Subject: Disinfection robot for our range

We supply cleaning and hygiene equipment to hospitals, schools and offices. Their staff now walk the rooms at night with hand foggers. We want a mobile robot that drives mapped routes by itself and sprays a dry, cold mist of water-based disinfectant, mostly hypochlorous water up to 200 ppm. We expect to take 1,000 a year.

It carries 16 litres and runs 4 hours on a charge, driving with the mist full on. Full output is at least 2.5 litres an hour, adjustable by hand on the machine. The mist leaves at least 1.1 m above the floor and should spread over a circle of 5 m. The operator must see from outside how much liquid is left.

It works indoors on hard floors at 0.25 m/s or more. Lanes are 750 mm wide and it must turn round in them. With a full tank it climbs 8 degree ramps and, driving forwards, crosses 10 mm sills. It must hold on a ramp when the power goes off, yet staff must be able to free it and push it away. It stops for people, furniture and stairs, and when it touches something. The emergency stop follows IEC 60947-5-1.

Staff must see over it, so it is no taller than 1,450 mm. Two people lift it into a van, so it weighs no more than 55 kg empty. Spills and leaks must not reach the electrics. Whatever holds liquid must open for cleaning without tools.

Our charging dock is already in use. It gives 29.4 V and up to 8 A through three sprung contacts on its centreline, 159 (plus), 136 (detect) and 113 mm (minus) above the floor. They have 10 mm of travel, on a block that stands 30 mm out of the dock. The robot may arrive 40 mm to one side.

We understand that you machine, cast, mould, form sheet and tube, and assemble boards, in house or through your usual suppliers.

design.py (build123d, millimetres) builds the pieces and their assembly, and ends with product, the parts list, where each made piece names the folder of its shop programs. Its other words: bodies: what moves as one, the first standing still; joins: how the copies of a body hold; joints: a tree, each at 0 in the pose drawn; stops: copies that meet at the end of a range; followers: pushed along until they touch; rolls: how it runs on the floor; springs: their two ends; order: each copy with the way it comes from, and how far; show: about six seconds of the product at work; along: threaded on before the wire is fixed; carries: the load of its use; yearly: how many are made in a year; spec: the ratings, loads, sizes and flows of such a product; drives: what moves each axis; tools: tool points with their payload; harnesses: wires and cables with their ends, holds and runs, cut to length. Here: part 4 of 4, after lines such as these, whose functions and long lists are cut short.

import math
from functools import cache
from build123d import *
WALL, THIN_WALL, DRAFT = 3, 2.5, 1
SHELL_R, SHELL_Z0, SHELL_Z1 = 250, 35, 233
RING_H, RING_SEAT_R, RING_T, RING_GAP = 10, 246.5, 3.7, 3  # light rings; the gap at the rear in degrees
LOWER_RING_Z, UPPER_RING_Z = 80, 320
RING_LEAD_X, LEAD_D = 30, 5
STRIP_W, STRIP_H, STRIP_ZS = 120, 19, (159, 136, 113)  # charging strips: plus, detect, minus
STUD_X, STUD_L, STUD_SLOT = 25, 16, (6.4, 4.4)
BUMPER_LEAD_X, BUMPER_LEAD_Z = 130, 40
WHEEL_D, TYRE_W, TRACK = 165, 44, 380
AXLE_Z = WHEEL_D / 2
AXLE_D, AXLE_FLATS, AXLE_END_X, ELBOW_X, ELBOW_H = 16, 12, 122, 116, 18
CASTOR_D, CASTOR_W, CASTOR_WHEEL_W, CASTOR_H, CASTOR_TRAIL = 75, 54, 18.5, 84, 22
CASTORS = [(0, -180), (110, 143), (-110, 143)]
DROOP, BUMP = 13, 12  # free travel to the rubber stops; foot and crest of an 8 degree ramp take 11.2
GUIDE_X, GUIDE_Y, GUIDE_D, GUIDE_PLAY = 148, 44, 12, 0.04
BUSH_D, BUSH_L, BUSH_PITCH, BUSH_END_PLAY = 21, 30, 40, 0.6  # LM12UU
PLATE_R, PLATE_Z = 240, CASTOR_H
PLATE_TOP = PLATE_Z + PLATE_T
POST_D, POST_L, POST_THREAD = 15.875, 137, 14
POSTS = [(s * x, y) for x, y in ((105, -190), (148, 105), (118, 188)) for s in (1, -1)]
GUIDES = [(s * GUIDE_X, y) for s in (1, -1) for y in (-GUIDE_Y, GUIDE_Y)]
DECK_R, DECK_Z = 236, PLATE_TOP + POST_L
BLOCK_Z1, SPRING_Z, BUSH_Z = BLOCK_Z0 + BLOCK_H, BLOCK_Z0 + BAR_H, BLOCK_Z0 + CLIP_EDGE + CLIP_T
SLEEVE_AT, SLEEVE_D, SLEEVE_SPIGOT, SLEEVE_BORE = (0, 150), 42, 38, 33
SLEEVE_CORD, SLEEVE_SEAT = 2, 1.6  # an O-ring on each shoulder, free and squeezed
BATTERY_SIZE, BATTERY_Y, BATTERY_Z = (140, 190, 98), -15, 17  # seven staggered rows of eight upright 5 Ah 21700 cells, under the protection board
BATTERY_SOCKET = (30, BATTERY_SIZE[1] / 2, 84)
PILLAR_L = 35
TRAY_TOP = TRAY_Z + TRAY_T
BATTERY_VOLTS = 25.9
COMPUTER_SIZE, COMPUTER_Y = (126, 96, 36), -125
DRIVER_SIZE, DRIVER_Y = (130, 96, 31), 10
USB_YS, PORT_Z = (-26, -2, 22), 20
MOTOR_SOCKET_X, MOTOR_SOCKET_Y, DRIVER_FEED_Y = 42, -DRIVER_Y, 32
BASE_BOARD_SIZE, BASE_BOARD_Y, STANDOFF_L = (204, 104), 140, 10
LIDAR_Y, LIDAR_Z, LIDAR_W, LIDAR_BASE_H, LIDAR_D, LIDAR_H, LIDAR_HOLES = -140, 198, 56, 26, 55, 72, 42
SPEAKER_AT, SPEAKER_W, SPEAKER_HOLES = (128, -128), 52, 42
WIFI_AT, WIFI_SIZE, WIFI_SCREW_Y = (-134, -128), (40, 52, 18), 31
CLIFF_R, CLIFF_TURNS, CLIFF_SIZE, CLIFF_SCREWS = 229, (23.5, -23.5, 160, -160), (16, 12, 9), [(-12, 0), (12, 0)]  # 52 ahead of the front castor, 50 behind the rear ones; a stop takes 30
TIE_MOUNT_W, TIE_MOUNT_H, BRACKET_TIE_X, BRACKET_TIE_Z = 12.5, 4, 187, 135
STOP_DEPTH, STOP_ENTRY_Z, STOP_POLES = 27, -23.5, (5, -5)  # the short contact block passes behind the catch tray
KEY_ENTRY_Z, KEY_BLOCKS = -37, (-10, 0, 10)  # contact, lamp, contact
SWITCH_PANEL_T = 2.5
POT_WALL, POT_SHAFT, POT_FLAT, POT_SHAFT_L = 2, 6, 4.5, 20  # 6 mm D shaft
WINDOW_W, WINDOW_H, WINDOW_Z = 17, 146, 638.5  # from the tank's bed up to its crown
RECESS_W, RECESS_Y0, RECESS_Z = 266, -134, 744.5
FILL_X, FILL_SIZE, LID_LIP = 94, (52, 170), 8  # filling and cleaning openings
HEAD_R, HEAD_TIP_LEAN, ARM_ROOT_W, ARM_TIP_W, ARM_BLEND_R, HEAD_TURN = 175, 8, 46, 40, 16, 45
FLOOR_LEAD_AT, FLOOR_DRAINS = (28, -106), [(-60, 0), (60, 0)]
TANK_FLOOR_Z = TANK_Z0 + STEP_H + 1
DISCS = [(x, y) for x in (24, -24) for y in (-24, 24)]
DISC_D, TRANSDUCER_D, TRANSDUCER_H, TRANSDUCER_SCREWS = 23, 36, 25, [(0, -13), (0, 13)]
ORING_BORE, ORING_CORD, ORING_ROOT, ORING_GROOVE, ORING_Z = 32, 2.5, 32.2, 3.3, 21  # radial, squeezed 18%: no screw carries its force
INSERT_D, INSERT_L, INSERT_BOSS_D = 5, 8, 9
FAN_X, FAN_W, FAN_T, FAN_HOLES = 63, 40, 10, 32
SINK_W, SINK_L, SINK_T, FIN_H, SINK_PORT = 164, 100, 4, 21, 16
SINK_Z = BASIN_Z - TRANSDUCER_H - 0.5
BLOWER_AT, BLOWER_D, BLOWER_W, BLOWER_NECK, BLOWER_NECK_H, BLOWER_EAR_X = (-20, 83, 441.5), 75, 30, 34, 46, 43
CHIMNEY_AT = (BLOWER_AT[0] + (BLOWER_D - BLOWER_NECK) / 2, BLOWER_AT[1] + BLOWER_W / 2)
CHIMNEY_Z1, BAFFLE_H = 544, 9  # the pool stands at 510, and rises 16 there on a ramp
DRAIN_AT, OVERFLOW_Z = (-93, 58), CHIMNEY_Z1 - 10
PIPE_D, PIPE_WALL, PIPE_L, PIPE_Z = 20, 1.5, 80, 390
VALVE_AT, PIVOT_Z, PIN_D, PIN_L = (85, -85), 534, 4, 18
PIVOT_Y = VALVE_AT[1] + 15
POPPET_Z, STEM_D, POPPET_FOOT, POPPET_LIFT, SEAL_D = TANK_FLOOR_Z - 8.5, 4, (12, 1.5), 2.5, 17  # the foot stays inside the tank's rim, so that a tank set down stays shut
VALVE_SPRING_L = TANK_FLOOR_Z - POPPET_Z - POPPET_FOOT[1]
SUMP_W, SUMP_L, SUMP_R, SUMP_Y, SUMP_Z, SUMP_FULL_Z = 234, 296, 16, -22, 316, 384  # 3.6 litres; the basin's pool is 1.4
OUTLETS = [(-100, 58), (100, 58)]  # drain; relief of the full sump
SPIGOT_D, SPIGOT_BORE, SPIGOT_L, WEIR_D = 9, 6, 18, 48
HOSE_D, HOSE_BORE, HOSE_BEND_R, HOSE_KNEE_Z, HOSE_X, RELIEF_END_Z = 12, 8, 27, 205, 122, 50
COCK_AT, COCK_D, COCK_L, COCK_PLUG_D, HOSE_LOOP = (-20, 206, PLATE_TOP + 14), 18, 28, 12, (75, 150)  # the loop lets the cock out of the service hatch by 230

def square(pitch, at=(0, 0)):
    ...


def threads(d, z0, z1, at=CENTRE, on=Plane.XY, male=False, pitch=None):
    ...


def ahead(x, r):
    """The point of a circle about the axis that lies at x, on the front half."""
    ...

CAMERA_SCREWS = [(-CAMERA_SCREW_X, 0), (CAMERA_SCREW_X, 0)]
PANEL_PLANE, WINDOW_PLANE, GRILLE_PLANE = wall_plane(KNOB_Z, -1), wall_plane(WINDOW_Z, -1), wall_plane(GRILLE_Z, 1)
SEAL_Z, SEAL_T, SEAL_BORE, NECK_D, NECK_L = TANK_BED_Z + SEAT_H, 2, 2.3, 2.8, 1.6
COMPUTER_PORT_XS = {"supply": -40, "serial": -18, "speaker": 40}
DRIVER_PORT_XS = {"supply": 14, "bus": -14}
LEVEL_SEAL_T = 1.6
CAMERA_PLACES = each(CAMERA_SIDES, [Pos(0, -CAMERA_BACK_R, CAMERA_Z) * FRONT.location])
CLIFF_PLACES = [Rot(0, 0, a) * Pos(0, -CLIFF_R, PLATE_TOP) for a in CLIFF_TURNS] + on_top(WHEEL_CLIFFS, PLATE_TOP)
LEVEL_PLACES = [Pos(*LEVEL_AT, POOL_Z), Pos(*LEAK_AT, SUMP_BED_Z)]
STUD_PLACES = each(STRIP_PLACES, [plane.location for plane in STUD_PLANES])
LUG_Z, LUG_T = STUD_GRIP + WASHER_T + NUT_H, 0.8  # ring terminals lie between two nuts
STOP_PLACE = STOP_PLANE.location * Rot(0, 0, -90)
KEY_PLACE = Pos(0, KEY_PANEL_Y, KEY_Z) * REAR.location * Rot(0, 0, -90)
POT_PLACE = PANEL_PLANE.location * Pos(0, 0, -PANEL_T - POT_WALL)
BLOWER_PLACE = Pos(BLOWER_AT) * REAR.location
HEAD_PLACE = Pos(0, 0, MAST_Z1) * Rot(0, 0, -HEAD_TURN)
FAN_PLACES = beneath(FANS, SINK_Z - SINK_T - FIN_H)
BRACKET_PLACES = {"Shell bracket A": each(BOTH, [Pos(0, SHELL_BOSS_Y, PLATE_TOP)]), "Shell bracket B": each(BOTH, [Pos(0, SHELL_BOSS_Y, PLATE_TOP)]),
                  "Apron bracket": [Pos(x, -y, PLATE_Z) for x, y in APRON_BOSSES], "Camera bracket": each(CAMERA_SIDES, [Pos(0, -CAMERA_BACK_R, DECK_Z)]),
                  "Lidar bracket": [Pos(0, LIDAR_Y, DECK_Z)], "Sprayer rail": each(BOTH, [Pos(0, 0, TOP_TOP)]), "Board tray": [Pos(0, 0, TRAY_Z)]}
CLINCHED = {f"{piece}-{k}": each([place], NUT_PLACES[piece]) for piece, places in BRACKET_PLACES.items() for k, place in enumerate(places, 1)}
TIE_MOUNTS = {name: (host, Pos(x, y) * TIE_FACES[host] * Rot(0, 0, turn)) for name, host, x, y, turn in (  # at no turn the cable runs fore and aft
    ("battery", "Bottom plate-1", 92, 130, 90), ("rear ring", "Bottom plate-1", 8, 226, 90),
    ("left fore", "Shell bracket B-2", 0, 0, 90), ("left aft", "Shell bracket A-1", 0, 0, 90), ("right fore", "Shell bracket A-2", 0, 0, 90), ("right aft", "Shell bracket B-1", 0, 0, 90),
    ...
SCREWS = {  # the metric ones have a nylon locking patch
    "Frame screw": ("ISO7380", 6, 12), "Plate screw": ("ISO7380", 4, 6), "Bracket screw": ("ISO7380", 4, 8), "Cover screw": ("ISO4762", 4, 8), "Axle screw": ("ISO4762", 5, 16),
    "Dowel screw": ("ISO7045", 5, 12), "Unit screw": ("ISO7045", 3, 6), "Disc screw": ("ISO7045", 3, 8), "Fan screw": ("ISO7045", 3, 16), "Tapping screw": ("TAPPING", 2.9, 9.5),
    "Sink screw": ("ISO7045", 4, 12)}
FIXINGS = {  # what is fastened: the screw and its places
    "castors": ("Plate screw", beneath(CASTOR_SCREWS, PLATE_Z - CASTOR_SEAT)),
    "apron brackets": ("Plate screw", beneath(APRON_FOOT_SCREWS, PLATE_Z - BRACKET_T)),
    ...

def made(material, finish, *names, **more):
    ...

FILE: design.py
def bought(what, material, finish, grams, **more):
    return {"bought": what, "material": material, "finish": finish, "grams": grams, **more}


def named(piece, count, first=1):
    return [f"{piece}-{k}" for k in range(first, first + count)]


def fixing(what):
    kind, places = FIXINGS[what]
    before = list(FIXINGS.values())[:list(FIXINGS).index(what)]
    return named(kind, len(places), 1 + sum(len(p) for name, p in before if name == kind))


def nuts_of(host):
    before = list(CLINCHED.values())[:list(CLINCHED).index(host)]
    return named("Clinch nut", len(CLINCHED[host]), 1 + sum(map(len, before)))


def tie_mount(name):
    return f"Tie mount-{list(TIE_MOUNTS).index(name) + 1}"


def point(place, x=0, y=0, z=0):
    return list((place * Pos(x, y, z)).position)


def way(place, x=0, y=0, z=1):
    return list((place * Pos(x, y, z)).position - place.position)


UP, DOWN, AHEAD, BEHIND, LEFT, RIGHT = [0, 0, 1], [0, 0, -1], [0, -1, 0], [0, 1, 0], [1, 0, 0], [-1, 0, 0]


def put(names, side=UP, travel=40):
    return {"put": [names] if isinstance(names, str) else names, "from": side, "travel": travel}


def fasten(what, travel=25):
    return put(fixing(what), way(FIXINGS[what][1][0]), travel)


def group(name, steps, side=UP, travel=40):
    return [{"group": name, "steps": steps}, put("@" + name, side, travel)]


def with_nuts(host):
    return [put(host), put(nuts_of(host), way(CLINCHED[host][0]), 60)]


def brackets(piece, side, travel=40):
    return [step for host in named(piece, len(BRACKET_PLACES[piece])) for step in group(f"{host} with nuts", with_nuts(host), side, travel)]


WHITE, DARK, BLACK = "#f1f1ee plastic", "#3a3836 plastic", "black plastic"
HUB_MOTOR = "brushless servo hub motor 6.5 inch, 24 V 150 W, 5 N m, with spring-applied 5 N m brake, Hall sensors, encoder and sealed bearings"
CASTOR = "plate castor with two 75 mm PU wheels, 84 high, 50 kg"
STOP_BUTTON = "short-body emergency stop switch for a 22 mm hole in a 2.5 mm panel, 2 NC, 5 A"
KEY_SWITCH = "flat key switch for a 22 mm hole in a 2.5 mm panel, 3 positions, maintained, 2 NO, 10 A, with 24 V lit ring"
POTENTIOMETER = "rotary potentiometer 16 mm, 10k linear, D shaft 20, M7"
BLOWER = "moisture-proof radial blower 75 x 30 with brushless motor, 24 V (21 to 30) 6 W"
FAN = "axial fan 40 x 40 x 10 with brushless motor, 24 V (21 to 30) 1.2 W"
LEVEL_SWITCH = "reed float level switch M8, PP, 0.5 A"
DRAIN_COCK = "two-way stopcock, PP, 6 mm bore, with spigots for 8 mm hose"
PIECES = {
    **made("mild steel S235", "black paint", "Bottom plate", "Deck", "Top plate"),
    **made("steel DC01", "black paint", "Battery tray"),
    **made("steel DC01", "zinc steel", "Shell bracket A", "Shell bracket B", "Apron bracket", "Camera bracket", "Lidar bracket", "Battery strap", "Sprayer rail", "Blower bracket"),
    **made("mild steel S235", "zinc steel", "Axle cap"),
    **made("free-cutting steel 11SMnPb30", "zinc steel", "Frame post"),
    **made("free-cutting steel 11SMnPb30", "black paint", "Slot post"),
    **made("stainless steel 303", "stainless steel", "Dowel"),
    **made("hardened shaft steel", "ground steel", "Guide"),
    **made("stainless steel 304", "stainless steel", "Sprayer floor", "Valve spring"),
    **made("spring steel", "blackened steel", "Suspension spring"),
    **made("aluminium 6061-T6", "aluminium", "Wheel block", "Bush spacer"),
    **made("aluminium 6063-T6", "aluminium", "Heat sink"),
    **made("aluminium 5052-H32", "aluminium", "Board tray"),
    **made("brass C260", "nickel", "Charging strip"),
    **made("acetal (POM)", BLACK, "Cable sleeve", "Hand grip"),
    **made("rubber NR", "black rubber", "Bump stop", "Droop stop"),
    **made("rubber FKM", "black rubber", "Valve seal"),
    **made("foam", "black foam", "Battery pad", "Air filter"),
    **made("silicone", "#d9dcd6 plastic", "Basin gasket", "Standpipe"),
    **made("ABS", WHITE, "Front shell", "Rear shell", "Service cover", "Waist ring", "Skirt", "Sprayer body", "Air grille", "Knob", "Tank", "Tank bottom", "Collar", "Head", "Head cap"),
    **made("ABS", DARK, "Lid", "Top cover"),
    **made("ABS", BLACK, "Camera bezel"),
    **made("PP", BLACK, "Catch tray"),
    **made("PP", "#d9dcd6 plastic", "Basin", "Mist hood", "Float", "Poppet"),
    **made("PVC", WHITE, "Mast"),
    **made("PVC", BLACK, "Drain pipe"),
    **made("copolyester", "#15202a plastic", "Level window"),
    **made("acrylic", BLACK, "Knob panel"),
    **made("acrylic", "clear", "Camera glass"),
    **made("FR4", "green plastic", "Base board", "Sprayer board"),
    "Motor stator": bought(HUB_MOTOR, "steel", "steel", 1400),
    "Motor hub": bought(HUB_MOTOR, "aluminium", "dark grey paint", 1250),
    "Brake magnet": bought(HUB_MOTOR, "steel", "steel", 480),
    "Brake disc": bought(HUB_MOTOR, "steel", "steel", 45),
    "Tyre": bought(HUB_MOTOR, "rubber", "black rubber", 380),
    "Bearing inner ring": bought(HUB_MOTOR, "steel", "steel", 7),
    "Bearing outer ring": bought(HUB_MOTOR, "steel", "steel", 11),
    "Castor plate": bought(CASTOR, "zinc steel", "zinc steel", 115),
    "Castor hood": bought(CASTOR, "pa6", BLACK, 55),
    "Castor wheel": bought(CASTOR, "pa6", "dark grey plastic", 48),
    "Battery": bought("lithium-ion battery pack 7S8P, 25.9 V 40 Ah, with protection board (15 A, 30 A peak) and thermistor, XT60", "PVC", "blue plastic", 4800),
    "Motor driver": bought("dual hub servo driver 24 V, 2 x 15 A, CAN, with enable input", "aluminium", "black paint", 450),
    "Computer": bought("fanless navigation computer 12 V 12 W, 6 USB, serial, speaker output", "aluminium", "dark grey paint", 650),
    "Wifi unit": bought("USB Wi-Fi access point module 5 V 1.5 W with aerial", "ABS", BLACK, 45),
    "Loudspeaker": bought("voice loudspeaker 52 mm, front mounting, 8 ohm 3 W", "steel", "zinc steel", 110),
    "Lidar": bought("2D time-of-flight lidar 56 x 56, 25 m, USB 5 V 2.5 W", "PC", BLACK, 170, threads=threads(3, 0, 8, square(LIDAR_HOLES))),
    "Camera": bought("USB camera module 42 mm with infrared lamps, 5 V 1 W", "PC", "#1c2030 plastic", 35, threads=threads(3, 0, 8, CAMERA_SCREWS)),
    "Cliff sensor": bought("infrared time-of-flight cliff sensor module, 20 to 300 mm, switching output, 3.3 V 0.07 W", "PC", BLACK, 2.5),
    "Light ring": bought("blue constant-current LED strip in silicone sleeve 10 x 4, 1.54 m, 24 V (21 to 30) 4 W, self-adhesive", "silicone", "#58c8ff plastic", 70),
    "Half light ring": bought("blue constant-current LED strip in silicone sleeve 10 x 4, 0.77 m, 24 V (21 to 30) 2 W, self-adhesive", "silicone", "#58c8ff plastic", 35),
    "Bumper": bought("safety edge 9 x 7 with contact strip and 8k2 end resistor, 0.78 m, self-adhesive", "rubber EPDM", "black rubber", 55),
    "Stop button body": bought(STOP_BUTTON, "pa6", "yellow plastic", 14, threads=threads(22, -12.5, -0.5, male=True, pitch=1.5)),
    "Stop button head": bought(STOP_BUTTON, "pa6", "red plastic", 9),

    "Stop button nut": bought(STOP_BUTTON, "pa6", "grey plastic", 4, threads=threads(22, -SWITCH_PANEL_T - 6, -SWITCH_PANEL_T, pitch=1.5)),
    "Stop button contacts": bought(STOP_BUTTON, "pa6", "grey plastic", 28),
    "Key switch head": bought(KEY_SWITCH, "pa6", "chrome", 12, threads=threads(22, -2, -12.5, male=True, pitch=1.5)),
    "Key switch lock": bought(KEY_SWITCH, "zinc alloy", BLACK, 12),
    "Key switch halo": bought(KEY_SWITCH, "PC", "#3fe0d8 plastic", 0.4),
    "Key ring": bought("split key ring 20 x 1.2", "steel", "nickel", 0.6),
    "Spare key": bought("spare key with plastic bow", "zinc alloy", BLACK, 4),
    "Key switch nut": bought(KEY_SWITCH, "pa6", "grey plastic", 2.5, threads=threads(22, -SWITCH_PANEL_T, -SWITCH_PANEL_T - 5, pitch=1.5)),
    "Key switch contacts": bought(KEY_SWITCH, "pa6", "grey plastic", 20),
    "Potentiometer": bought(POTENTIOMETER, "zinc steel", "zinc steel", 6.5, threads=threads(7, 1, 7, male=True, pitch=0.75)),
    "Potentiometer shaft": bought(POTENTIOMETER, "aluminium", "aluminium", 1.6),
    "Potentiometer nut": bought(POTENTIOMETER, "nickel brass", "nickel", 0.8, threads=threads(7, POT_WALL, POT_WALL + 2.5, pitch=0.75)),
    "Transducer": bought("ultrasonic atomizer module 1.7 MHz with driver, 25 mm glass-faced disc, 0.8 L/h, 24 V (21 to 30) 42 W", "stainless steel 316", "stainless steel", 75,
                         threads=threads(3, 0, 6, TRANSDUCER_SCREWS)),
    "Transducer seal": {"bought": f"ORING {ORING_BORE}x{ORING_CORD}", "material": "rubber FKM"},
    "Thermostat": bought("KSD301 thermal cut-out 70 C, NC, 10 A, fixed flange", "phenolic", BLACK, 6),
    "Blower housing": bought(BLOWER, "PBT", BLACK, 65),
    "Blower impeller": bought(BLOWER, "PBT", BLACK, 25),
    "Fan frame": bought(FAN, "PBT", BLACK, 12),
    "Fan rotor": bought(FAN, "PBT", BLACK, 4),
    "Level switch": bought(LEVEL_SWITCH, "PP", WHITE, 9, threads=threads(8, 0, -14, male=True)),
    "Level switch seal": bought("flat sealing washer 8 x 16 x 2, FKM", "rubber FKM", "black rubber", 0.6),
    "Level switch nut": bought(LEVEL_SWITCH, "PP", WHITE, 0.5, threads=threads(8, 0, 4)),
    "Float pin": {"bought": f"ISO2338 {PIN_D}x{PIN_L}", "material": "stainless steel 316"},
    "Guide bush": bought("linear ball bush 12 x 21 x 30, standard, 410 N", "bearing steel", "ground steel", 32),
    "Bush circlip": bought("bore circlip DIN 472 21 x 1, groove 22 x 1.1", "spring steel", "blackened steel", 0.95),
    "Guide washer": bought("heavy washer DIN 7349, 6.4 x 17 x 3", "steel", "blackened steel", 4.6),
    "Sink insert": {"bought": f"INSERT M4x{INSERT_L}"},
    "Dowel grommet": bought("rubber grommet for a 14 mm hole, 14 x 10, 2 mm panel", "rubber", "black rubber", 1),
    "Pipe grommet": bought("rubber grommet for a 25 mm hole, 25 x 19, 1.2 mm panel", "rubber EPDM", "black rubber", 3),
    "Deck grommet": bought("rubber grommet for a 16 mm hole, 16 x 11.5, 2 mm panel", "rubber EPDM", "black rubber", 1.4),
    "Plate grommet": bought("rubber grommet for a 16 mm hole, 16 x 11.5, 5 mm panel", "rubber EPDM", "black rubber", 1.7),
    "Lidar grommet": bought("rubber grommet for a 60 mm hole, 60 x 54, 2 mm panel", "rubber EPDM", "black rubber", 7),
    "Sleeve seal": {"bought": f"ORING {SLEEVE_SPIGOT}x{SLEEVE_CORD}", "material": "rubber EPDM"},
    "Valve strainer": bought("push-on strainer cap 32 mm, PP with 0.2 mm mesh", "PP", WHITE, 3),
    "Drain hose": bought("silicone hose 8 x 12, 0.58 m", "silicone", "black rubber", 42, tube=HOSE_D),
    "Relief hose": bought("silicone hose 8 x 12, 0.27 m", "silicone", "black rubber", 19, tube=HOSE_D),
    "Hose clamp": bought("one-ear hose clamp 13.3 x 7", "stainless steel 304", "stainless steel", 2),
    "Hose clip": bought("snap-in pipe clip 12 mm, for an M4 screw", "PP", "grey plastic", 1.5),
    "Drain cock body": bought(DRAIN_COCK, "PP", WHITE, 4.5),
    "Drain cock plug": bought(DRAIN_COCK, "HDPE", "blue plastic", 2.5),
    "Tie mount": bought("self-adhesive cable tie mount 12.5 x 12.5", "pa6", WHITE, 0.4),
    "Tray pillar": bought("brass hexagon pillar M4 x 35, male-female", "brass", "brass", 12.6, threads=threads(4, -1, -8, male=True) + threads(4, PILLAR_L, PILLAR_L - 8)),
    "Clinch nut": {"bought": "CLINCH M4"},
    "Small clinch nut": {"bought": "CLINCH M3"},
    "Board standoff": {"bought": f"STANDOFF M3x{STANDOFF_L}"},
    "Strip stud": {"bought": f"STUD M4x{STUD_L}"},
    "Strip washer": {"bought": "ISO7089 M4"},
    "Strip nut": {"bought": "ISO4032 M4"},
    "Lock nut": {"bought": "ISO10511 M4"},
    **{name: {"bought": f"{standard} {'' if standard == 'TAPPING' else 'M'}{d}x{length}"} for name, (standard, d, length) in SCREWS.items()},
}
for name in ("Frame screw", "Plate screw", "Bracket screw", "Cover screw"):
    PIECES[name]["finish"] = "blackened steel"

SIDES = [(1, "left", 1), (2, "right", -1)]
BODIES = {"chassis": ["Bottom plate-1"], "knob": ["Knob-1", "Potentiometer shaft-1"], "stop button": ["Stop button head-1"], "key": ["Key switch lock-1", "Key ring-1", "Spare key-1"],
          "float": ["Float-1"], "poppet": ["Poppet-1", "Valve seal-1"], "impeller": ["Blower impeller-1"], "lid": ["Lid-1"], "drain cock": ["Drain cock plug-1"]}
JOINTS, STOPS, SPRINGS, DRIVES = [], [], [], []


def joint(name, kind, on, moves, at, axis, travel=None, **more):
    JOINTS.append({"name": name, "type": kind, "on": on, "moves": moves, "at": at, "axis": axis, **({"range": travel} if travel else {}), **more})


def hub_motor(k):
    return ([f"Motor stator-{k}", f"Brake magnet-{k}", *named("Bearing inner ring", 2, 2 * k - 1)],
            [f"Motor hub-{k}", f"Brake disc-{k}", f"Tyre-{k}", *named("Bearing outer ring", 2, 2 * k - 1)])


def bush_stack(k):
    """What goes into a block's two bores, in turn."""
    bushes = named("Guide bush", 4, 4 * k - 3)
    return [bushes[1::2], named("Bush spacer", 2, 2 * k - 1), bushes[::2], named("Bush circlip", 2, 2 * k - 1)]


TRAVEL_SPEED = 300  # mm/s; it creeps at 100 in reverse and until the castors have swung round, and then stops in 6 mm
for k, side, s in SIDES:
    fixed, turning = hub_motor(k)
    BODIES[f"{side} carrier"] = [f"Wheel block-{k}", f"Axle cap-{k}", *sum(bush_stack(k), []), *fixing(f"{side} axle"), *fixed]
    BODIES[f"{side} wheel"] = turning
    joint(f"{side} suspension", "slide", "chassis", f"{side} carrier", [s * GUIDE_X, GUIDE_Y, BUSH_Z + BUSH_L / 2], UP, [-DROOP, BUMP])  # droops into dips of the floor
    joint(f"{side} wheel", "hinge", f"{side} carrier", f"{side} wheel", [s * TRACK / 2, 0, AXLE_Z], LEFT)
    STOPS += [{"joint": f"{side} suspension", "at": at, "between": [f"Wheel block-{k}", f"{stop}-{2 * k}"]} for at, stop in ((-DROOP, "Droop stop"), (BUMP, "Bump stop"))]
    SPRINGS += [{"copy": f"Suspension spring-{n}", "from": [f"{side} carrier", [*GUIDES[n - 1], SPRING_Z]], "to": ["chassis", [*GUIDES[n - 1], DECK_Z]]} for n in (2 * k - 1, 2 * k)]
    DRIVES.append({"joint": f"{side} wheel", "by": [fixed[0], turning[0]], "rated": 5, "peak": 10, "speed": round(math.degrees(TRAVEL_SPEED / AXLE_Z)), "brake": True})
for k, (x, y) in enumerate(CASTORS, 1):
    BODIES[f"castor {k}"] = [f"Castor hood-{k}"]
    joint(f"castor {k} swivel", "hinge", "chassis", f"castor {k}", [x, y, PLATE_Z], UP)
    for n in (2 * k - 1, 2 * k):
        BODIES[f"castor wheel {n}"] = [f"Castor wheel-{n}"]
        joint(f"castor wheel {n}", "hinge", f"castor {k}", f"castor wheel {n}", [x, y + CASTOR_TRAIL, CASTOR_D / 2], LEFT)
FLOAT_DROP, FLOAT_RISE = 8.5, 8.5
joint("mist knob", "hinge", "chassis", "knob", point(POT_PLACE), way(POT_PLACE, z=-1), [-150, 150])
joint("stop button", "slide", "chassis", "stop button", point(STOP_PLACE), way(STOP_PLACE, z=-1), [0, 5])
joint("key", "hinge", "chassis", "key", point(KEY_PLACE), BEHIND, [0, 90])  # 0 on, 45 off, 90 push: drives dead and brakes lifted
joint("drain cock", "hinge", "chassis", "drain cock", list(COCK_AT), UP, [0, 90])
joint("float", "hinge", "chassis", "float", [VALVE_AT[0], PIVOT_Y, PIVOT_Z], LEFT, [-FLOAT_DROP, FLOAT_RISE], holds_by="load")
joint("poppet", "slide", "chassis", "poppet", [*VALVE_AT, TANK_FLOOR_Z], UP, [0, POPPET_LIFT])
joint("blower", "hinge", "chassis", "impeller", list(BLOWER_AT), BEHIND)
joint("lid", "slide", "chassis", "lid", [FILL_X, 0, RECESS_Z], UP, [0, LID_LIP - 2], lifts_off=True, comes_out=True)
STOPS += [{"joint": "float", "at": -FLOAT_DROP, "between": ["Float-1", "Basin-1"]}, {"joint": "float", "at": FLOAT_RISE, "between": ["Float-1", "Tank bottom-1"]},
          {"joint": "poppet", "at": 0, "between": ["Valve seal-1", "Tank bottom-1"]}, {"joint": "poppet", "at": POPPET_LIFT, "between": ["Poppet-1", "Tank bottom-1"]}]
SPRINGS.append({"copy": "Valve spring-1", "from": ["poppet", [*VALVE_AT, TANK_FLOOR_Z - VALVE_SPRING_L]], "to": ["chassis", [*VALVE_AT, TANK_FLOOR_Z]]})
DRIVES.append({"joint": "blower", "by": ["Blower housing-1", "Blower impeller-1"], "rated": 0.01, "peak": 0.02, "speed": 18000})
for k, place in enumerate(FAN_PLACES, 1):
    BODIES[f"fan {k}"] = [f"Fan rotor-{k}"]
    joint(f"fan {k}", "hinge", "chassis", f"fan {k}", point(place), UP)
    DRIVES.append({"joint": f"fan {k}", "by": [f"Fan frame-{k}", f"Fan rotor-{k}"], "rated": 0.0005, "peak": 0.001, "speed": 36000})

JOINS = [
    *[[f"Bush circlip-{n}", f"Wheel block-{(n + 1) // 2}", "snap"] for n in range(1, 5)],
    *[[name, "Basin-1", "press"] for name in named("Sink insert", 4)],  # set hot
    *[[f"{stop}-{n}", f"Guide-{n}", "press"] for stop in ("Bump stop", "Droop stop") for n in range(1, 5)],
    *[[name, host, "press"] for host in CLINCHED for name in nuts_of(host)],
    *[[name, "Blower bracket-1", "press"] for name in named("Small clinch nut", 2)],
    *[[name, "Board tray-1", "press"] for name in named("Board standoff", 6)],
    *[[f"Strip stud-{n}", f"Charging strip-{(n + 1) // 2}", "press"] for n in range(1, 7)],
    *[[f"Dowel-{n}", f"Dowel grommet-{n}", "snap"] for n in range(1, 5)],
    *[["Tank bottom-1", name, "snap"] for name in named("Dowel grommet", 4, 5)],
    *[[tie_mount(name), host, "glue"] for name, (host, place) in TIE_MOUNTS.items()],
    *[[f"Camera bezel-{n}", f"Camera-{n}", "glue"] for n in (1, 2, 3)],
    ["Key switch contacts-1", "Key switch head-1", "snap"], ["Stop button contacts-1", "Stop button body-1", "snap"],
    ["Battery pad-1", "Battery strap-1", "glue"], ["Bumper-1", "Front shell-1", "glue"], ["Light ring-1", "Waist ring-1", "glue"],
    ["Half light ring-1", "Front shell-1", "glue"], ["Half light ring-2", "Rear shell-1", "glue"],
    ["Knob panel-1", "Sprayer body-1", "glue"], ["Knob-1", "Potentiometer shaft-1", "press"], ["Air grille-1", "Sprayer body-1", "snap"], ["Service cover-1", "Rear shell-1", "snap"],
    ["Drain pipe-1", "Pipe grommet-1", "press"], ["Standpipe-1", "Basin-1", "press"], ["Valve strainer-1", "Tank bottom-1", "press"], ["Air filter-1", "Air grille-1", "glue"],
    *[["Catch tray-1", rail, "rests"] for rail in named("Sprayer rail", 2)],
    ["Drain hose-1", "Catch tray-1", "press"], ["Relief hose-1", "Catch tray-1", "press"], ["Drain cock body-1", "Drain hose-1", "press"], ["Hose clip-1", "Drain hose-1", "clamp"],
    ["Hose clamp-1", "Drain hose-1", "crimp"], ["Hose clamp-2", "Relief hose-1", "crimp"], ["Hose clamp-3", "Drain hose-1", "crimp"],
    ["Key ring-1", "Key switch lock-1", "linked"], ["Key ring-1", "Spare key-1", "linked"],
    ["Basin gasket-1", "Basin-1", "rests"], ["Mist hood-1", "Basin-1", "rests"], ["Float pin-1", "Basin-1", "snap"], ["Valve seal-1", "Poppet-1", "snap"],
    ["Tank bottom-1", "Tank-1", "glue"], ["Collar-1", "Tank bottom-1", "glue"],  # gap-filling methacrylate
    ["Level window-1", "Tank-1", "glue"], ["Collar-1", "Tank-1", "glue"], ["Head cap-1", "Head-1", "glue"],  # solvent cement
    ["Tank-1", "Sprayer body-1", "rests"], ["Top cover-1", "Tank-1", "rests"], ["Mast-1", "Collar-1", "press"], ["Head-1", "Mast-1", "press"],
]


def wheel_unit(k, side):
    fixed, turning = hub_motor(k)
    return group(f"{side} wheel unit", [put(f"Wheel block-{k}"), *[put(pair, DOWN, 110) for pair in bush_stack(k)], put(fixed + turning, DOWN, 150),
                                        put(f"Axle cap-{k}", DOWN, 90), fasten(f"{side} axle", 90)], UP, 240)


def camera_unit(k):
    out = way(CAMERA_PLACES[k - 1])
    return group(f"camera unit {k}", [*with_nuts(f"Camera bracket-{k}"), put(f"Camera-{k}", out), fasten(f"camera {k}"), put(f"Camera glass-{k}", out), put(f"Camera bezel-{k}", out)], DOWN, 60)


def on_studs(piece, numbers, side=1, places=STUD_PLACES):
    return [put(f"{piece}-{n}", way(places[n - 1], z=side), 25) for n in numbers]


def mounts_on(host):
    names = [name for name, (on, place) in TIE_MOUNTS.items() if on == host]
    return put([tie_mount(name) for name in names], way(TIE_MOUNTS[names[0]][1]))


def rail_unit(k):
    return group(f"rail {k}", [*with_nuts(f"Sprayer rail-{k}"), put(named("Dowel grommet", 2, 2 * k - 1))], UP, 60)


def level_switch(k):
    return [put(f"Level switch seal-{k}", UP, 90), put(f"Level switch-{k}", UP, 100), put(f"Level switch nut-{k}", DOWN)]


def sealed_transducers():
    """Each O-ring goes into its transducer's groove first; the cup's lead-in then squeezes it."""
    return [step for k in range(1, len(DISCS) + 1) for step in group(f"transducer {k}", [put(f"Transducer-{k}"), put(f"Transducer seal-{k}")], DOWN)]


ORDER = [
    put("Bottom plate-1"), mounts_on("Bottom plate-1"), put(named("Cliff sensor", len(CLIFF_PLACES))), fasten("cliff sensors"),
    put(["Hose clip-1", "Plate grommet-3"]), fasten("hose clip"),
    put(named("Frame post", 6) + named("Guide", 4)), put(named("Guide washer", 4), DOWN), fasten("post feet"),
    *brackets("Apron bracket", DOWN), fasten("apron brackets"),
    *[put([f"Castor plate-{k}", f"Castor hood-{k}", *named("Castor wheel", 2, 2 * k - 1)], DOWN) for k in (1, 2, 3)], fasten("castors", 90),
    *brackets("Shell bracket A", UP, 150), *brackets("Shell bracket B", UP, 150), fasten("shell brackets"),
    *[mounts_on(host) | {"travel": 8} for host in named("Shell bracket A", 2) + named("Shell bracket B", 2)],
    put(["Loudspeaker-1", "Wifi unit-1"], UP, 150), fasten("speaker and radio"),
    put(named("Tray pillar", 4), UP, 160), *group("strap", [put("Battery strap-1"), put("Battery pad-1", DOWN)], UP, 150), fasten("battery strap"),
    *group("battery", [put("Battery tray-1"), put("Battery-1", UP, 80)], DOWN, 120), fasten("battery tray", 80),
    put(named("Droop stop", 4), UP, 150), *wheel_unit(1, "left"), *wheel_unit(2, "right"),
    put(named("Bump stop", 4), UP, 100), put(named("Suspension spring", 4), UP, 120),
    *group("tray", [*with_nuts("Board tray-1"), put(named("Board standoff", 6), DOWN), mounts_on("Board tray-1")], UP, 120), fasten("board tray"),
    put(["Computer-1", "Motor driver-1"], UP, 120), fasten("units"), put("Base board-1", UP, 120), fasten("base board"),
    *group("deck", [put("Deck-1"), put(["Lidar grommet-1", *named("Deck grommet", 2)]), mounts_on("Deck-1"), put(named("Slot post", 4)), fasten("slot post feet"), *camera_unit(1), *camera_unit(2), *camera_unit(3),
                    *group("lidar unit", [*with_nuts("Lidar bracket-1"), put("Lidar-1"), fasten("lidar")], DOWN, 90), fasten("deck brackets")], UP, 60),
    put(named("Guide washer", 4, 5)), fasten("post heads"), *group("sleeve", [put("Cable sleeve-1"), put("Sleeve seal-1", DOWN), put("Sleeve seal-2")], UP, 60),
    *group("top plate", [put("Top plate-1"), put(named("Hand grip", 4), DOWN), fasten("hand grips")]), fasten("slot post heads"), put(named("Plate grommet", 2)), mounts_on("Top plate-1"),
    *group("front shell", [
        put("Front shell-1"),
        *[step for k in (1, 2, 3) for step in group(f"strip {k}", [put(f"Charging strip-{k}"), *on_studs("Strip stud", (2 * k - 1, 2 * k), -1)], AHEAD)],
        *on_studs("Strip washer", range(1, 7)), *on_studs("Strip nut", (1, 2, 3), places=STUD_PLACES[::2]), put("Bumper-1", AHEAD, 260),
        *on_studs("Lock nut", range(1, 7)), put("Half light ring-1", AHEAD, 260)], AHEAD, 260),
    fasten("front shell", 140),
    *group("waist", [put("Waist ring-1"), put(["Key switch head-1", "Key switch halo-1", "Key switch lock-1"], BEHIND), put("Key switch nut-1", AHEAD), put("Key switch contacts-1", AHEAD),
                     {"put": ["Light ring-1"], "in_place": "wound"}], UP, 130), fasten("waist ring", 60),
    *rail_unit(1), *rail_unit(2), fasten("rails"),
    *group("catch tray", [put("Catch tray-1"), *level_switch(2), put(["Drain hose-1", "Relief hose-1"], DOWN),  # the hoses are drawn through their grommets as the tray comes down
                          {"put": ["Hose clamp-1"], "along": "Drain hose-1"}, {"put": ["Hose clamp-2"], "along": "Relief hose-1"}], UP, 110),
    put("Hose clamp-3", RIGHT, 15), put(["Drain cock body-1", "Drain cock plug-1"], RIGHT, SPIGOT_L),
    *group("skirt", [put("Skirt-1"), put(["Stop button body-1", "Stop button head-1"], way(STOP_PLACE), 70),
                     put("Stop button nut-1", way(STOP_PLACE, z=-1)), put("Stop button contacts-1", way(STOP_PLACE, z=-1))], UP, 80),
    fasten("skirt left", 60), fasten("skirt right", 60),
    *group("sprayer", [
        put("Sprayer body-1"), put(named("Dowel grommet", 4, 5)), put(["Potentiometer-1", "Potentiometer shaft-1"], way(POT_PLACE, z=-1)), put("Potentiometer nut-1", way(POT_PLACE)),
        put("Knob panel-1", way(POT_PLACE)), put("Knob-1", way(POT_PLACE)),
        *group("grille", [put("Air grille-1"), put("Air filter-1", list(-GRILLE_PLANE.z_dir))], list(GRILLE_PLANE.z_dir)),
        *group("atomizer", [
            put("Basin-1"), put(named("Sink insert", 4), DOWN), *level_switch(1),
            *sealed_transducers(), put("Heat sink-1", DOWN), fasten("heat sink"), fasten("transducers"),
            mounts_on("Heat sink-1"), put("Thermostat-1", DOWN), fasten("thermostat"), *[put([f"Fan frame-{k}", f"Fan rotor-{k}"], DOWN) for k in (1, 2)], fasten("fans"),
            *group("blower", [put("Blower bracket-1"), put(named("Small clinch nut", 2), AHEAD),
                              put(["Blower housing-1", "Blower impeller-1"], BEHIND), fasten("blower", 40)], DOWN, 60), fasten("blower bracket"),
            put("Sprayer board-1", DOWN), fasten("sprayer board"),
            *group("float", [put("Float-1"), put("Float pin-1", LEFT)], UP, 70)], UP, 160),
        fasten("basin"), *group("floor", [put("Sprayer floor-1"), put(named("Pipe grommet", 2))], DOWN),
        put(named("Dowel", 4), DOWN), fasten("dowels", 160), put("Drain pipe-1", DOWN, PIPE_L), mounts_on("Sprayer floor-1")], UP, 80),
    *group("rear shell", [put("Rear shell-1"), put("Half light ring-2", BEHIND, 260)], BEHIND, 300), fasten("rear shell", 140), fasten("left seam"), fasten("right seam"),
    put("Service cover-1", BEHIND),
    put("Mist hood-1", UP, 90), put("Standpipe-1", UP, 90), put("Basin gasket-1", UP, 60),
    *group("tank", [
        put("Tank-1"), put("Level window-1", list(-WINDOW_PLANE.z_dir)), put("Collar-1"),
        *group("tank bottom", [put("Tank bottom-1"), put("Valve spring-1", DOWN), put("Poppet-1", DOWN), put("Valve seal-1"), put("Valve strainer-1")], DOWN, 200)], UP, 80),
    put("Top cover-1"), put("Lid-1"), put("Mast-1", UP, 50),
    *group("head", [put("Head-1"), put("Head cap-1")]),
    put("Spare key-1", BEHIND), {"put": ["Key ring-1"], "in_place": "opened"},
]


# ---- Wiring
# Rails: BAT 25.9 V from the battery, 13.7 A at full work on a ramp, 21 A peak. DRIVE from relay K1 (16 A) behind F1 15 A: motor driver, 5 A, 12 A peak.
#   SPRAY from relay K3 (16 A) behind F2 10 A: sprayer, 7 A. The controller switches a precharge on before it closes a relay; a rail that is up without it shows a welded contact.
#   KEY behind F3 3 A, always live: the key's two contacts and the leak buzzer. SYS from the key at "on": relay coils, brakes, light rings and converter, 1.5 A, and 2.2 A while the brakes lift.
#   12 V from U1, which shuts down under 21.7 V and so leaves a reserve for the brakes: computer, 1.6 A; its USB ports give 5 V, 1.4 A to lidar, cameras and Wi-Fi. 3.3 V from U2, 0.25 A.
#   CHARGE 29.4 V, 8 A through F4 10 A and K2, which the dock pulls in, or by the adapter's lead through J23 and F5 10 A behind the service cover.
# Hub motors, Hall sensors and encoders: motor driver, "Left motor" and "Right motor"; the driver is fed by "Drive supply" and commanded by "Drive bus".
# Brakes, 0.45 A each: J20 and J21, by the motors' harnesses. The controller lifts them from ENABLE, and after 0.2 s pulses them down to a mean of 12 V;
#   the key at "push" lifts them from KEY, with SYS and the drives dead, whatever the stop button does.
# Stop button and key: base board J5, "Controls" and "Stop button". Contact 11-12 feeds the precharge and the coils of K1 and K3; contact 21-22 feeds the controller's switch for ENABLE.
# Bumper: J10, "Left front" and "Bumper"; pressed or broken, it drops K1, ENABLE and the brakes without the controller. Charging strips: J4, "Charge lead" and "Charging".
# Cliff sensors: the front four J14 and J15, "Left front" and "Right front"; the rear four J16 to J19, each by its own lead. Level switch of the catch tray: J22, "Leak switch".
# Atomizers, thermal cut-out, blower, fans, level switch and knob: sprayer board J4, J3, J5, J8, J6 and J7, each by the harness of its name.
HARNESSES = []


def harness(name, after, ends, holds, runs, **wiring):
    HARNESSES.append({"name": name, "after": after, "ends": ends, "holds": holds, "runs": runs, **wiring})


def end(on, by, at, out, **more):
    return {"on": on, "by": by, "at": list(at), "out": out, **more}


def base_plug(ref, **more):
    return {"board": "Base board-1", "ref": ref, **more}


def sprayer_plug(ref, **more):
    return {"board": "Sprayer board-1", "ref": ref, **more}


def computer_plug(port, by):
    return end("Computer-1", by, (COMPUTER_PORT_XS[port], COMPUTER_Y + COMPUTER_SIZE[1] / 2, TRAY_TOP + PORT_Z), BEHIND, row=LEFT)


def driver_plug(x, y, by, row=LEFT, **more):
    return end("Motor driver-1", by, (x, DRIVER_Y + y, TRAY_TOP + DRIVER_SIZE[2]), UP, row=row, **more)


def plug_pair(by, at, along, first, second, row=UP):
    """The ends, both named "pair", by which two harnesses meet; along points into the second."""
    return [{"pair": {"by": by, "at": list(at), "out": [s * u for u in along], "row": row, "mates": f"{other}.pair"}} for s, other in ((-1, second), (1, first))]


def taped(x, z, d, along=UP):
    """Tape inside the front shell, over a bundle d across."""
    return {"by": "tape", "on": "Front shell-1", "at": [*ahead(x, SHELL_R - WALL - d / 2 - 0.3), z], "along": along}


def ties(d, *names, **more):
    """Cable ties on the named mounts, round a bundle d across."""
    return {name: {"tie": tie_mount(name), "at": point(TIE_MOUNTS[name][1], z=TIE_MOUNT_H + d / 2 + 0.3), "along": way(TIE_MOUNTS[name][1], 0, 1, 0), **more} for name in names}


def breakout(at, along):
    return {"at": at, "along": along}


def covered(cover, *via):
    return {"via": list(via), "cover": cover}


def pin_to_pin(a, b, size, amps, *cores):
    """Wires between like pins of two ends; each core is its net and its colour."""
    return [[core.split()[0], f"{a}.{k}", f"{b}.{k}", f"{size} {core.split()[1]}", amps] for k, core in enumerate(cores, 1)]


def usb_lead(name, after, unit, side, port, amps, *via):
    plug = end("Computer-1", "USB-A", (side * COMPUTER_SIZE[0] / 2, COMPUTER_Y + USB_YS[port], TRAY_TOP + PORT_Z), [side, 0, 0], row=BEHIND, keyed="any port serves")
    harness(name, after, {"unit": unit, "usb": plug}, ties(3, *[v for v in via if isinstance(v, str)]), [["unit", *via, "usb"]],
            cables=[{"kind": "USB cable", "d": 3, "from": "unit", "to": "usb", "amps": amps}])


harness("Battery", "Base board-1",
        {"pack": end("Battery-1", "XT60", Vector(BATTERY_SOCKET) + Vector(0, BATTERY_Y, BATTERY_Z), BEHIND, row=LEFT), "board": base_plug("J1")},
        {**ties(7.4, "battery"), "post": {"tie": "Frame post-5", "at": [POSTS[4][0], POSTS[4][1] - POST_D / 2 - 4, 150], "along": UP}},
        [covered("braid", "pack", 85, "battery", 95, [116, 150, 104], "post", 115, [96, 172, 198], "board")],
        wires=pin_to_pin("pack", "board", "AWG14 silicone", 13.7, "GND black", "BAT red"))
harness("Drive supply", "Base board-1", {"board": base_plug("J2", keyed="its lead reaches no other socket"), "driver": driver_plug(DRIVER_PORT_XS["supply"], DRIVER_FEED_Y, "XT30")}, {},
        [["board", 100, [17, 72, 195], "driver"]], wires=pin_to_pin("board", "driver", "AWG16 silicone", 6, "GND black", "DRIVE red"))
harness("Drive bus", "Base board-1", {"board": base_plug("J7"), "driver": driver_plug(DRIVER_PORT_XS["bus"], DRIVER_FEED_Y, "JST XH 4")}, {},
        [covered("twisted", "board", 100, [-14, 72, 185], "driver")], wires=pin_to_pin("board", "driver", "AWG24", 0.05, "CANH yellow", "CANL green", "GND black", "ENABLE violet"))
for k, side, s in SIDES:
    phases = pin_to_pin("motor", "driver", "AWG18 silicone", 6.5, "U yellow", "V green", "W blue")
    sensors = [[net, f"motor.{n}", f"driver.{n}", f"AWG26 silicone {colour}", 0.05] for n, (net, colour) in
               enumerate({"+5V": "red", "GND": "black", "HALL_U": "yellow", "HALL_V": "green", "HALL_W": "blue", "ENC_A": "white", "ENC_B": "grey"}.items(), 4)]
    brake = [[net, f"motor.{10 + n}", f"brake.{n}", f"AWG24 silicone {colour}", 0.45] for n, net, colour in ((1, "BRAKE", "brown"), (2, "GND", "violet"))]
    harness(f"{side.title()} motor", "Base board-1",
            {"motor": end(f"Motor stator-{k}", "lead", (s * ELBOW_X, 0, AXLE_Z + ELBOW_H), UP), "brake": base_plug(f"J{19 + k}", keyed="both sockets are wired alike"),
             "driver": driver_plug(s * MOTOR_SOCKET_X, MOTOR_SOCKET_Y, "Mini-Fit 2x5", BEHIND, keyed="each lead stays on its own side")},
            {"fork": breakout([s * 72, 0, 208], [-s, 0, 0])},
            [covered("braid", "motor", 150, [s * 116, 0, 175], "fork"), ["fork", 54, "driver"], covered("twisted", "fork", 150, [s * 50, 25, 205], [s * 72, 85, 190], "brake")],
            wires=phases + sensors + brake)
harness("Computer", "Base board-1",
        {"feed": base_plug("J6"), "link": base_plug("J8"), "supply": computer_plug("supply", "JST VH 2"), "serial": computer_plug("serial", "JST PH 3")},
        ties(4.6, "computer rear", "computer front"),
        [["feed", 90, [-80, 88, 168], "computer rear"], ["link", 100, [-68, 82, 164], "computer rear"], covered("braid", "computer rear", 71, "computer front"),
         ["computer front", 85, [-75, -55, 143], "supply"], ["computer front", 110, [-60, -48, 152], "serial"]],
        wires=pin_to_pin("feed", "supply", "AWG20", 1.6, "+12V yellow", "GND black") + pin_to_pin("link", "serial", "AWG26", 0.01, "TX>RX white", "RX>TX green", "GND black"))
harness("Loudspeaker", "Base board-1",
        {"plug": computer_plug("speaker", "JST PH 2"), "tags": end("Loudspeaker-1", "solder", (SPEAKER_AT[0], SPEAKER_AT[1] + SPEAKER_W / 2, PLATE_TOP + 12.8), BEHIND, row=LEFT, pitch=10)},
        ties(2.8, "speaker"), [covered("twisted", "plug", 43, "speaker", 120, [100, -60, 146], [126, -74, 115], "tags")],
        wires=pin_to_pin("plug", "tags", "AWG24", 0.6, "SPK+ red", "SPK- black"))
usb_lead("Wifi", "Base board-1", end("Wifi unit-1", "JST PH 4", (*WIFI_AT, PLATE_TOP + WIFI_SIZE[2]), UP, row=LEFT), -1, 1, 0.3, 75)
usb_lead("Lidar", "@deck", end("Lidar-1", "JST PH 4", (0, LIDAR_Y + LIDAR_W / 2, LIDAR_Z + 12), BEHIND, row=LEFT), 1, 1, 0.5, 75, "lidar", 135, [116, -120, 180])
CAMERA_PLUGS = [end(f"Camera-{k}", "JST PH 4", point(place), way(place, z=-1), row=way(place, 1, 0, 0)) for k, place in enumerate(CAMERA_PLACES, 1)]
usb_lead("Front camera", "@deck", CAMERA_PLUGS[0], -1, 0, 0.2, 90, "front camera", 135, [-114, -158, 182])
for k, side, s in SIDES:
    usb_lead(f"{side.title()} camera", "@deck", CAMERA_PLUGS[k], s, 2, 0.2, 80, f"{side} camera", 150, [s * 150, -97, 185])

# The front shell's three leads end in plug pairs, with slack to hold the shell 150 off; all ties of the chassis are closed before the deck goes on.
CHARGE_WIRES = [("CHARGE", "plus", "AWG16 silicone red", 8), ("DOCK", "detect", "AWG22 white", 0.03), ("GND", "minus", "AWG16 silicone black", 8)]
CHARGE_PAIR = plug_pair("MR30", (-10, -197, 148), RIGHT, "Charge lead", "Charging")
harness("Charge lead", "Base board-1", {"board": base_plug("J4"), **CHARGE_PAIR[0]}, ties(6, "charging 1", "charging 2", "charging 3"),
        [["board", 100, [80, 88, 172], "charging 3"], covered("braid", "charging 3", 86, "charging 2", 119, "charging 1", 130, [78, -195, 144], "pair")],
        wires=[[net, f"board.{k}", f"pair.{k}", wire, amps] for k, (net, _, wire, amps) in enumerate(CHARGE_WIRES, 1)])
harness("Charging", "Bumper-1",
        {**{name: end(f"Strip stud-{2 * k + 1}", "ring M4", point(place, z=LUG_Z), way(place, -1, 0, 0), row=way(place))
            for k, ((_, name, *_), place) in enumerate(zip(CHARGE_WIRES, STUD_PLACES[::2]))}, **CHARGE_PAIR[1]},
        {"fork": breakout([-50, -197, 146], RIGHT)},
        [["pair", 32, "fork"], *[["fork", 112, [-84, -214, (z + 146) / 2], name] for (_, name, *_), z in zip(CHARGE_WIRES, STRIP_ZS)]],
        wires=[[net, f"pair.{k}", f"{name}.1", wire, amps] for k, (net, name, wire, amps) in enumerate(CHARGE_WIRES, 1)])

BUMPER_PAIR, RING_PAIR = plug_pair("JST SM 2", (45, -215, 120), LEFT, "Left front", "Bumper"), plug_pair("Micro-Fit 1x2", (0, -188, 98), LEFT, "Right front", "Front ring")
BUMPER_WIRES, RING_WIRES = ("AWG26", 0.01, "BUMPER brown", "GND black"), ("AWG24", 0.2, "SYS red", "RINGS black")
RING_SOCKETS = {"keyed": "the three sockets are wired alike"}
OWN_SIDE = {"keyed": "each lead reaches only its own socket"}


def cliff_plug(n):
    return end(f"Cliff sensor-{n}", "JST PH 3", point(CLIFF_PLACES[n - 1], z=CLIFF_SIZE[2]), UP, row=way(CLIFF_PLACES[n - 1], 1, 0, 0), **OWN_SIDE)


def cliff_wires(n, plug, first=1):
    return [[net, f"cliff.{first + k}", f"{plug}.{1 + k}", f"AWG26 {colour}", 0.02] for k, (net, colour) in enumerate((("+3V3", "orange"), (f"CLIFF{n}", "white"), ("GND", "black")))]

for (k, side, s), socket, pair, wires, back, front in zip(SIDES, (base_plug("J10"), base_plug("J13", **RING_SOCKETS)), (BUMPER_PAIR, RING_PAIR), (BUMPER_WIRES, RING_WIRES),
                                                         ([60, 88, 164], [-50, 76, 178]), ([140, [62, -187, 124], [12, -190, 120], [4, -208, 120]], [100, [-62, -188, 108]])):
    harness(f"{side.title()} front", "Base board-1",
            {"board": socket, "cliff": base_plug(f"J{13 + k}", **OWN_SIDE), **pair[0], "sensor": cliff_plug(k), "wheel sensor": cliff_plug(4 + k)},
            {**ties(4, *[f"{side} {n}" for n in (1, 2, 3)]), **ties(2.6, f"{side} fore")},
            [["board", 128, back, f"{side} 3"], ["cliff", 128, [s * 56, 80, 172], f"{side} 3"], [f"{side} 3", 101, f"{side} 2", 91, f"{side} 1"],
             [f"{side} 2", 125, [s * 92, -90, 140], [s * 125, -90, 134], f"{side} fore", 45, "wheel sensor"],
             [f"{side} 1", 70, [s * 88, -200, 128], "sensor"], [f"{side} 1", *front, "pair"]],
            wires=pin_to_pin("board", "pair", *wires) + cliff_wires(k, "sensor") + cliff_wires(4 + k, "wheel sensor", 4))
    harness(f"{side.title()} rear cliff", "Base board-1", {"cliff": base_plug(f"J{15 + k}", **OWN_SIDE), "sensor": cliff_plug(2 + k)},
            {"post": {"tie": f"Frame post-{4 + k}", "at": [POSTS[3 + k][0], POSTS[3 + k][1] + POST_D / 2 + 1.6, 135], "along": UP}},
            [["cliff", 85, [s * 102, 185, 170], "post", 70, [s * 100, 210, 125], "sensor"]], wires=cliff_wires(2 + k, "sensor"))
    harness(f"{side.title()} wheel cliff", "Base board-1", {"cliff": base_plug(f"J{17 + k}", **OWN_SIDE), "sensor": cliff_plug(6 + k)}, ties(2.6, f"{side} aft"),
            [["cliff", 115, [s * 115, 98, 160], [s * 148, 93, 142], f"{side} aft", 45, "sensor"]], wires=cliff_wires(6 + k, "sensor"))
harness("Bumper", "Bumper-1", {"edge": end("Bumper-1", "lead", (*ahead(BUMPER_LEAD_X, SHELL_R), BUMPER_LEAD_Z), BEHIND), "pair": BUMPER_PAIR[1]["pair"] | {"fitted_in_place": True}},
        {"low": taped(BUMPER_LEAD_X, 60, 2), "high": taped(BUMPER_LEAD_X, 110, 2)},
        [covered("twisted", "edge", 24, "low", 55, [*ahead(BUMPER_LEAD_X, PLATE_R), PLATE_Z], "high", 105, [112, -212, 140], "pair")], wires=pin_to_pin("edge", "pair", *BUMPER_WIRES))


def ring_lead(ring, s, z):
    return end(ring, "lead", (s * RING_LEAD_X, -s * ahead(RING_LEAD_X, RING_SEAT_R)[1], z + RING_H / 2), [0, -s, 0])


harness("Front ring", "Half light ring-1", {"ring": ring_lead("Half light ring-1", -1, LOWER_RING_Z), **RING_PAIR[1]}, {},
        [["ring", 150, [-26, -218, 95], [25, -212, 96], [42, -198, 98], "pair"]], wires=pin_to_pin("ring", "pair", *RING_WIRES))
for name, ring, after, z, plug, via in (
        ("Rear ring", "Half light ring-2", "@rear shell", LOWER_RING_Z, "J11", (40, [28, 230, 92], "rear ring", 125, [-10, 226, 120], [-12, 202, 165])),
        ("Upper ring", "Light ring-1", "@waist", UPPER_RING_Z, "J12", (140, [36, 215, 326], [72, 170, 296], "upper ring", 195, [18, 151, 296], [9, 152, 275], [9, 152, 220]))):
    harness(name, after, {"ring": ring_lead(ring, 1, z), "board": base_plug(plug, fitted_in_place=True, **RING_SOCKETS)},
            ties(2.8, *[v for v in via if isinstance(v, str)]), [["ring", *via, "board"]], wires=pin_to_pin("ring", "board", *RING_WIRES))

STOP_PAIR = plug_pair("Micro-Fit 2x2", (-100, 172, 345), UP, "Controls", "Stop button", LEFT)  # with slack to hold the skirt 120 up
STOP_WIRES = [("SYS", 11, "orange", 0.05), ("RUN", 12, "yellow", 0.05), ("SYS", 21, "orange", 0.25), ("ARMED", 22, "violet", 0.25)]
KEY_WIRES = [("KEY", 13, "red", 1.5, 1), ("SYS", 14, "orange", 1.5, 5), ("SYS", "X1", "orange", 0.02, 6), ("GND", "X2", "black", 0.02, 4), ("KEY", 23, "red", 0.9, 2), ("RELEASE", 24, "brown", 0.9, 3)]


def terminals(on, place, blocks, y, z, wires):
    """Ferrules in a switch's blocks: each takes one wire on either side."""
    return {f"terminal {wire[1]}": end(on, "ferrule", point(place, x, s * y, z), way(place, 0, s, 0)) for wire, (x, s) in zip(wires, [(x, s) for x in blocks for s in (1, -1)])}


harness("Controls", "@waist",
        {"board": base_plug("J5"), **terminals("Key switch contacts-1", KEY_PLACE, KEY_BLOCKS, 20, KEY_ENTRY_Z, KEY_WIRES), **STOP_PAIR[0]},
        {**ties(6.4, "controls"), "fork": breakout([-80, 178, 300], UP)},
        [covered("braid", "board", 195, [-8, 154, 220], [-8, 154, 275], [-18, 153, 298], "controls", 52, [-76, 158, 290], "fork"), ["fork", 45, "pair"],
         *[["fork", 85, [-58, 200, 322 - 4 * k], f"terminal {wire[1]}"] for k, wire in enumerate(KEY_WIRES[::2])],
         *[["fork", 165, [-20, 186, 328 - 4 * k], [42, 198, 314 - 9 * k], f"terminal {wire[1]}"] for k, wire in enumerate(KEY_WIRES[1::2])]],
        wires=[[net, f"board.{pin}", f"terminal {to}.1", f"AWG22 {colour}", amps] for net, to, colour, amps, pin in KEY_WIRES]
        + [[net, f"board.{pin}", f"pair.{k}", f"AWG22 {colour}", amps] for k, (pin, (net, to, colour, amps)) in enumerate(zip((7, 10, 8, 9), STOP_WIRES), 1)])
harness("Stop button", "Stop button contacts-1", {**terminals("Stop button contacts-1", STOP_PLACE, STOP_POLES, 19, STOP_ENTRY_Z, STOP_WIRES), **STOP_PAIR[1]},
        {"fork": breakout([0, 178, 345], UP)},
        [covered("braid", "pair", 175, [-80, 160, 380], [-45, 150, 345], [-15, 160, 322], "fork"),
         *[["fork", 70 + 15 * (k // 2), [(-1) ** k * -(38 + 2 * k), 180, 362], f"terminal {wire[1]}"] for k, wire in enumerate(STOP_WIRES)]],
        wires=[[net, f"pair.{k}", f"terminal {to}.1", f"AWG22 {colour}", amps] for k, (net, to, colour, amps) in enumerate(STOP_WIRES, 1)])


def level_lead(k):
    return end(f"Level switch-{k}", "lead", point(LEVEL_PLACES[k - 1], z=LEVEL_SEAL_T - 14), DOWN)


harness("Leak switch", "@catch tray", {"reed": level_lead(2), "board": base_plug("J22", **OWN_SIDE)}, ties(2.2, "leak"),
        [["reed", 55, "leak", 210, [8, 146, 298], [8, 144, 275], [8, 144, 220], "board"]], wires=pin_to_pin("board", "reed", "AWG26", 0.02, "LEAK blue", "GND black"))

SPRAYER_PAIR = plug_pair("Mini-Fit 2x3", (0, -125, 345), RIGHT, "Sprayer feed", "Sprayer")  # in the tray's dry shaft, with slack to lift the sprayer 200


def sprayer_wires(supply, signals):
    return pin_to_pin(supply, "pair", "AWG16 silicone", 7, "GND black", "SPRAY red") + [
        [net, f"{signals}.{k}", f"pair.{k + 2}", f"AWG26 {colour}", 0.01] for k, (net, colour) in enumerate({"MIST_ON": "white", "EMPTY": "green", "HOT": "yellow", "GND": "black"}.items(), 1)]


harness("Sprayer feed", tie_mount("sprayer feed"), {"feed": base_plug("J3"), "link": base_plug("J9"), **SPRAYER_PAIR[0]}, {**ties(6.4, "sprayer feed", "sprayer pair"), "fork": breakout([1, 144, 205], UP)},
        [["feed", 52, "fork"], ["link", 65, "fork"], covered("braid", "fork", 165, [0, 143, 280], [0, 126, 304], "sprayer feed", 140, "sprayer pair", 150, [46, -95, 300], [50, -120, 332], "pair")], wires=sprayer_wires("feed", "link"))
harness("Sprayer", "@atomizer", {"supply": sprayer_plug("J1"), "signals": sprayer_plug("J2"), **SPRAYER_PAIR[1]},
        {**ties(6.4, "sprayer", after=tie_mount("sprayer")), "fork": breakout([*FLOOR_LEAD_AT, 415], UP)},
        [["supply", 37, "fork"], ["signals", 50, "fork"], covered("braid", "fork", 75, [18, -106, 382], "sprayer", 235, [-48, -100, 375], [-22, -86, 335], [-32, -100, 305], [-54, -122, 325], "pair")],
        wires=sprayer_wires("supply", "signals"))
harness("Atomizers", "Sprayer board-1",
        {"board": sprayer_plug("J4"), **{f"disc {k}": end(f"Transducer-{k}", "JST XH 2", (*at, SINK_Z), DOWN, row=LEFT, keyed="any order serves") for k, at in enumerate(DISCS, 1)}},
        {"fork": breakout([4, -44, 420], BEHIND)},
        [["board", 50, "fork"], ["fork", 46, "disc 1"], ["fork", 105, [16, 8, 414], "disc 2"], ["fork", 55, "disc 3"], ["fork", 105, [-16, 8, 414], "disc 4"]],
        wires=[[f"{net}{k}", f"board.{2 * k - 2 + n}", f"disc {k}.{n}", f"AWG22 {colour}", 1.7] for k in range(1, 5) for n, net, colour in ((1, "DISC", "red"), (2, "RETURN", "black"))])
harness("Thermal cut-out", "Sprayer board-1",
        {"board": sprayer_plug("J3"), "tabs": end("Thermostat-1", "flag", (0, 0, SINK_Z - SINK_T - 20), LEFT, row=BEHIND, pitch=10)}, {},
        [["board", 125, [38, -50, 418], [34, -12, 420], "tabs"]], wires=pin_to_pin("board", "tabs", "AWG18 silicone", 6.6, "ATOMIZERS orange", "SPRAY red"))
harness("Blower", "Sprayer board-1", {"board": sprayer_plug("J5"), "motor": end("Blower housing-1", "lead", point(BLOWER_PLACE, BLOWER_D / 2, 0, BLOWER_W / 2), RIGHT)}, ties(2.8, "blower"),
        [["motor", 150, [-95, 90, 441], [-116, 60, 441], [-98, 26, 441], "blower", 135, [-88, -50, 440], [-55, -62, 432], "board"]], wires=pin_to_pin("board", "motor", "AWG24", 0.3, "AUX red", "BLOWER black"))
harness("Fans", "Sprayer board-1",
        {"board": sprayer_plug("J8"), **{f"fan {k}": end(f"Fan frame-{k}", "lead", point(place, 0, FAN_W / 2, FAN_T / 2), AHEAD) for k, place in enumerate(FAN_PLACES, 1)}},
        {"fork": breakout([-38, -72, 425], UP)},
        [["board", 40, "fork"], ["fork", 145, [-20, -62, 409], [50, -52, 409], "fan 1"], ["fork", 75, [-52, -58, 411], "fan 2"]],
        wires=[[net, f"board.{2 * k - 2 + n}", f"fan {k}.{n}", f"AWG26 {colour}", 0.05] for k in (1, 2) for n, net, colour in ((1, "AUX", "red"), (2, "BLOWER", "black"))])
harness("Level switch", "Sprayer board-1", {"board": sprayer_plug("J6"), "reed": level_lead(1)}, {},
        [["reed", 90, [-70, -80, 436], "board"]], wires=pin_to_pin("board", "reed", "AWG26", 0.01, "LEVEL blue", "GND black"))
harness("Knob", "@atomizer", {"board": sprayer_plug("J7"), "lugs": end("Potentiometer-1", "solder", point(POT_PLACE, 0, -17.5, -3.55), way(POT_PLACE, 0, -1, 0), row=LEFT, pitch=5)}, {},
        [covered("twisted", "lugs", 100, [-15, -140, 434], "board")], wires=pin_to_pin("board", "lugs", "AWG26", 0.01, "+5V red", "WIPER white", "GND black"))


def air(angle):
    return {"blower": angle, "fan 1": angle, "fan 2": angle}


def castors(*angles):
    return {f"castor {k} swivel": angle for k, angle in enumerate(angles, 1)}


SHOW = [
    {"light": True, "seconds": 0.2},
    {"move": {"mist knob": 150}, "seconds": 0.5},
    {"move": {"roll": 450, **air(2160), "float": -6}, "seconds": 1.5, "steady": True},
    {"move": {"roll": 525, "left suspension": 10, "right suspension": 10, **air(2520)}, "seconds": 0.25, "steady": True},
    {"move": {"roll": 600, "left suspension": 0, "right suspension": 0, **air(2880), "float": 0}, "seconds": 0.25, "steady": True},
    {"move": {"roll": 500, **castors(180, 180, -180), **air(4320)}, "seconds": 1, "steady": True},
    {"move": {"roll": 450, **air(5040)}, "seconds": 0.5, "steady": True},
    {"move": {"roll": 550, **castors(0, 0, 0), **air(6480)}, "seconds": 1, "steady": True},
    {"move": {"roll": 700, **air(7200)}, "seconds": 0.5, "steady": True},
    {"move": {"stop button": 5, "mist knob": -150}, "seconds": 0.6},
]

product = {
    "name": "Dry-mist disinfection robot",
    "yearly": 1000,
    "pieces": PIECES,
    "bodies": BODIES,
    "joins": JOINS,
    "joints": JOINTS,
    "stops": STOPS,
    "springs": SPRINGS,
    "followers": [{"joint": "poppet", "between": ["Poppet-1", "Float-1"], "toward": -1}],
    "drives": DRIVES,
    "rolls": {"along": AHEAD, "wheels": [[f"{side} wheel", f"Tyre-{k}"] for k, side, s in SIDES] + [[f"castor wheel {n}", f"Castor wheel-{n}"] for n in range(1, 7)]},
    "tools": [{"on": "Tank bottom-1", "at": [0, 0, WINDOW_Z], "payload_kg": 16}],
    "carries": [{"on": ["Tank bottom-1"], "newtons": 160}],
    "harnesses": HARNESSES,
    "order": ORDER,
    "show": SHOW,
    "spec": {"grams": 45000,
             "size": [500, None, 1285], "volts": BATTERY_VOLTS, "watts": 226, "run_hours": 4,  # driving, with all four atomizers
             "flows": [{"of": "water", "bar": 0.02, "in": [VALVE_AT[0], VALVE_AT[1] - 20, SEAL_Z + 5], "out": [VALVE_AT[0], VALVE_AT[1] - 20, PIVOT_Z],
                        "open": {"float": -FLOAT_DROP}, "shut": {"float": 0}, "bore": 1.5},
                       {"of": "air", "bar": 0.002, "in": [*CHIMNEY_AT, CHIMNEY_Z1 - 20], "out": point(HEAD_PLACE, HEAD_R - 15, 0, 70), "bore": 10},
                       {"of": "water", "bar": 0, "in": [*DRAIN_AT, OVERFLOW_Z - 5], "out": [*DRAIN_AT, PIPE_Z + 5], "bore": 8},
                       {"of": "water", "bar": 0.03, "in": [*OUTLETS[0], SUMP_Z - 5], "out": point(Pos(COCK_AT), x=-COCK_L),
                        "open": {"drain cock": 90}, "shut": {"drain cock": 0}, "bore": 5}]},
}
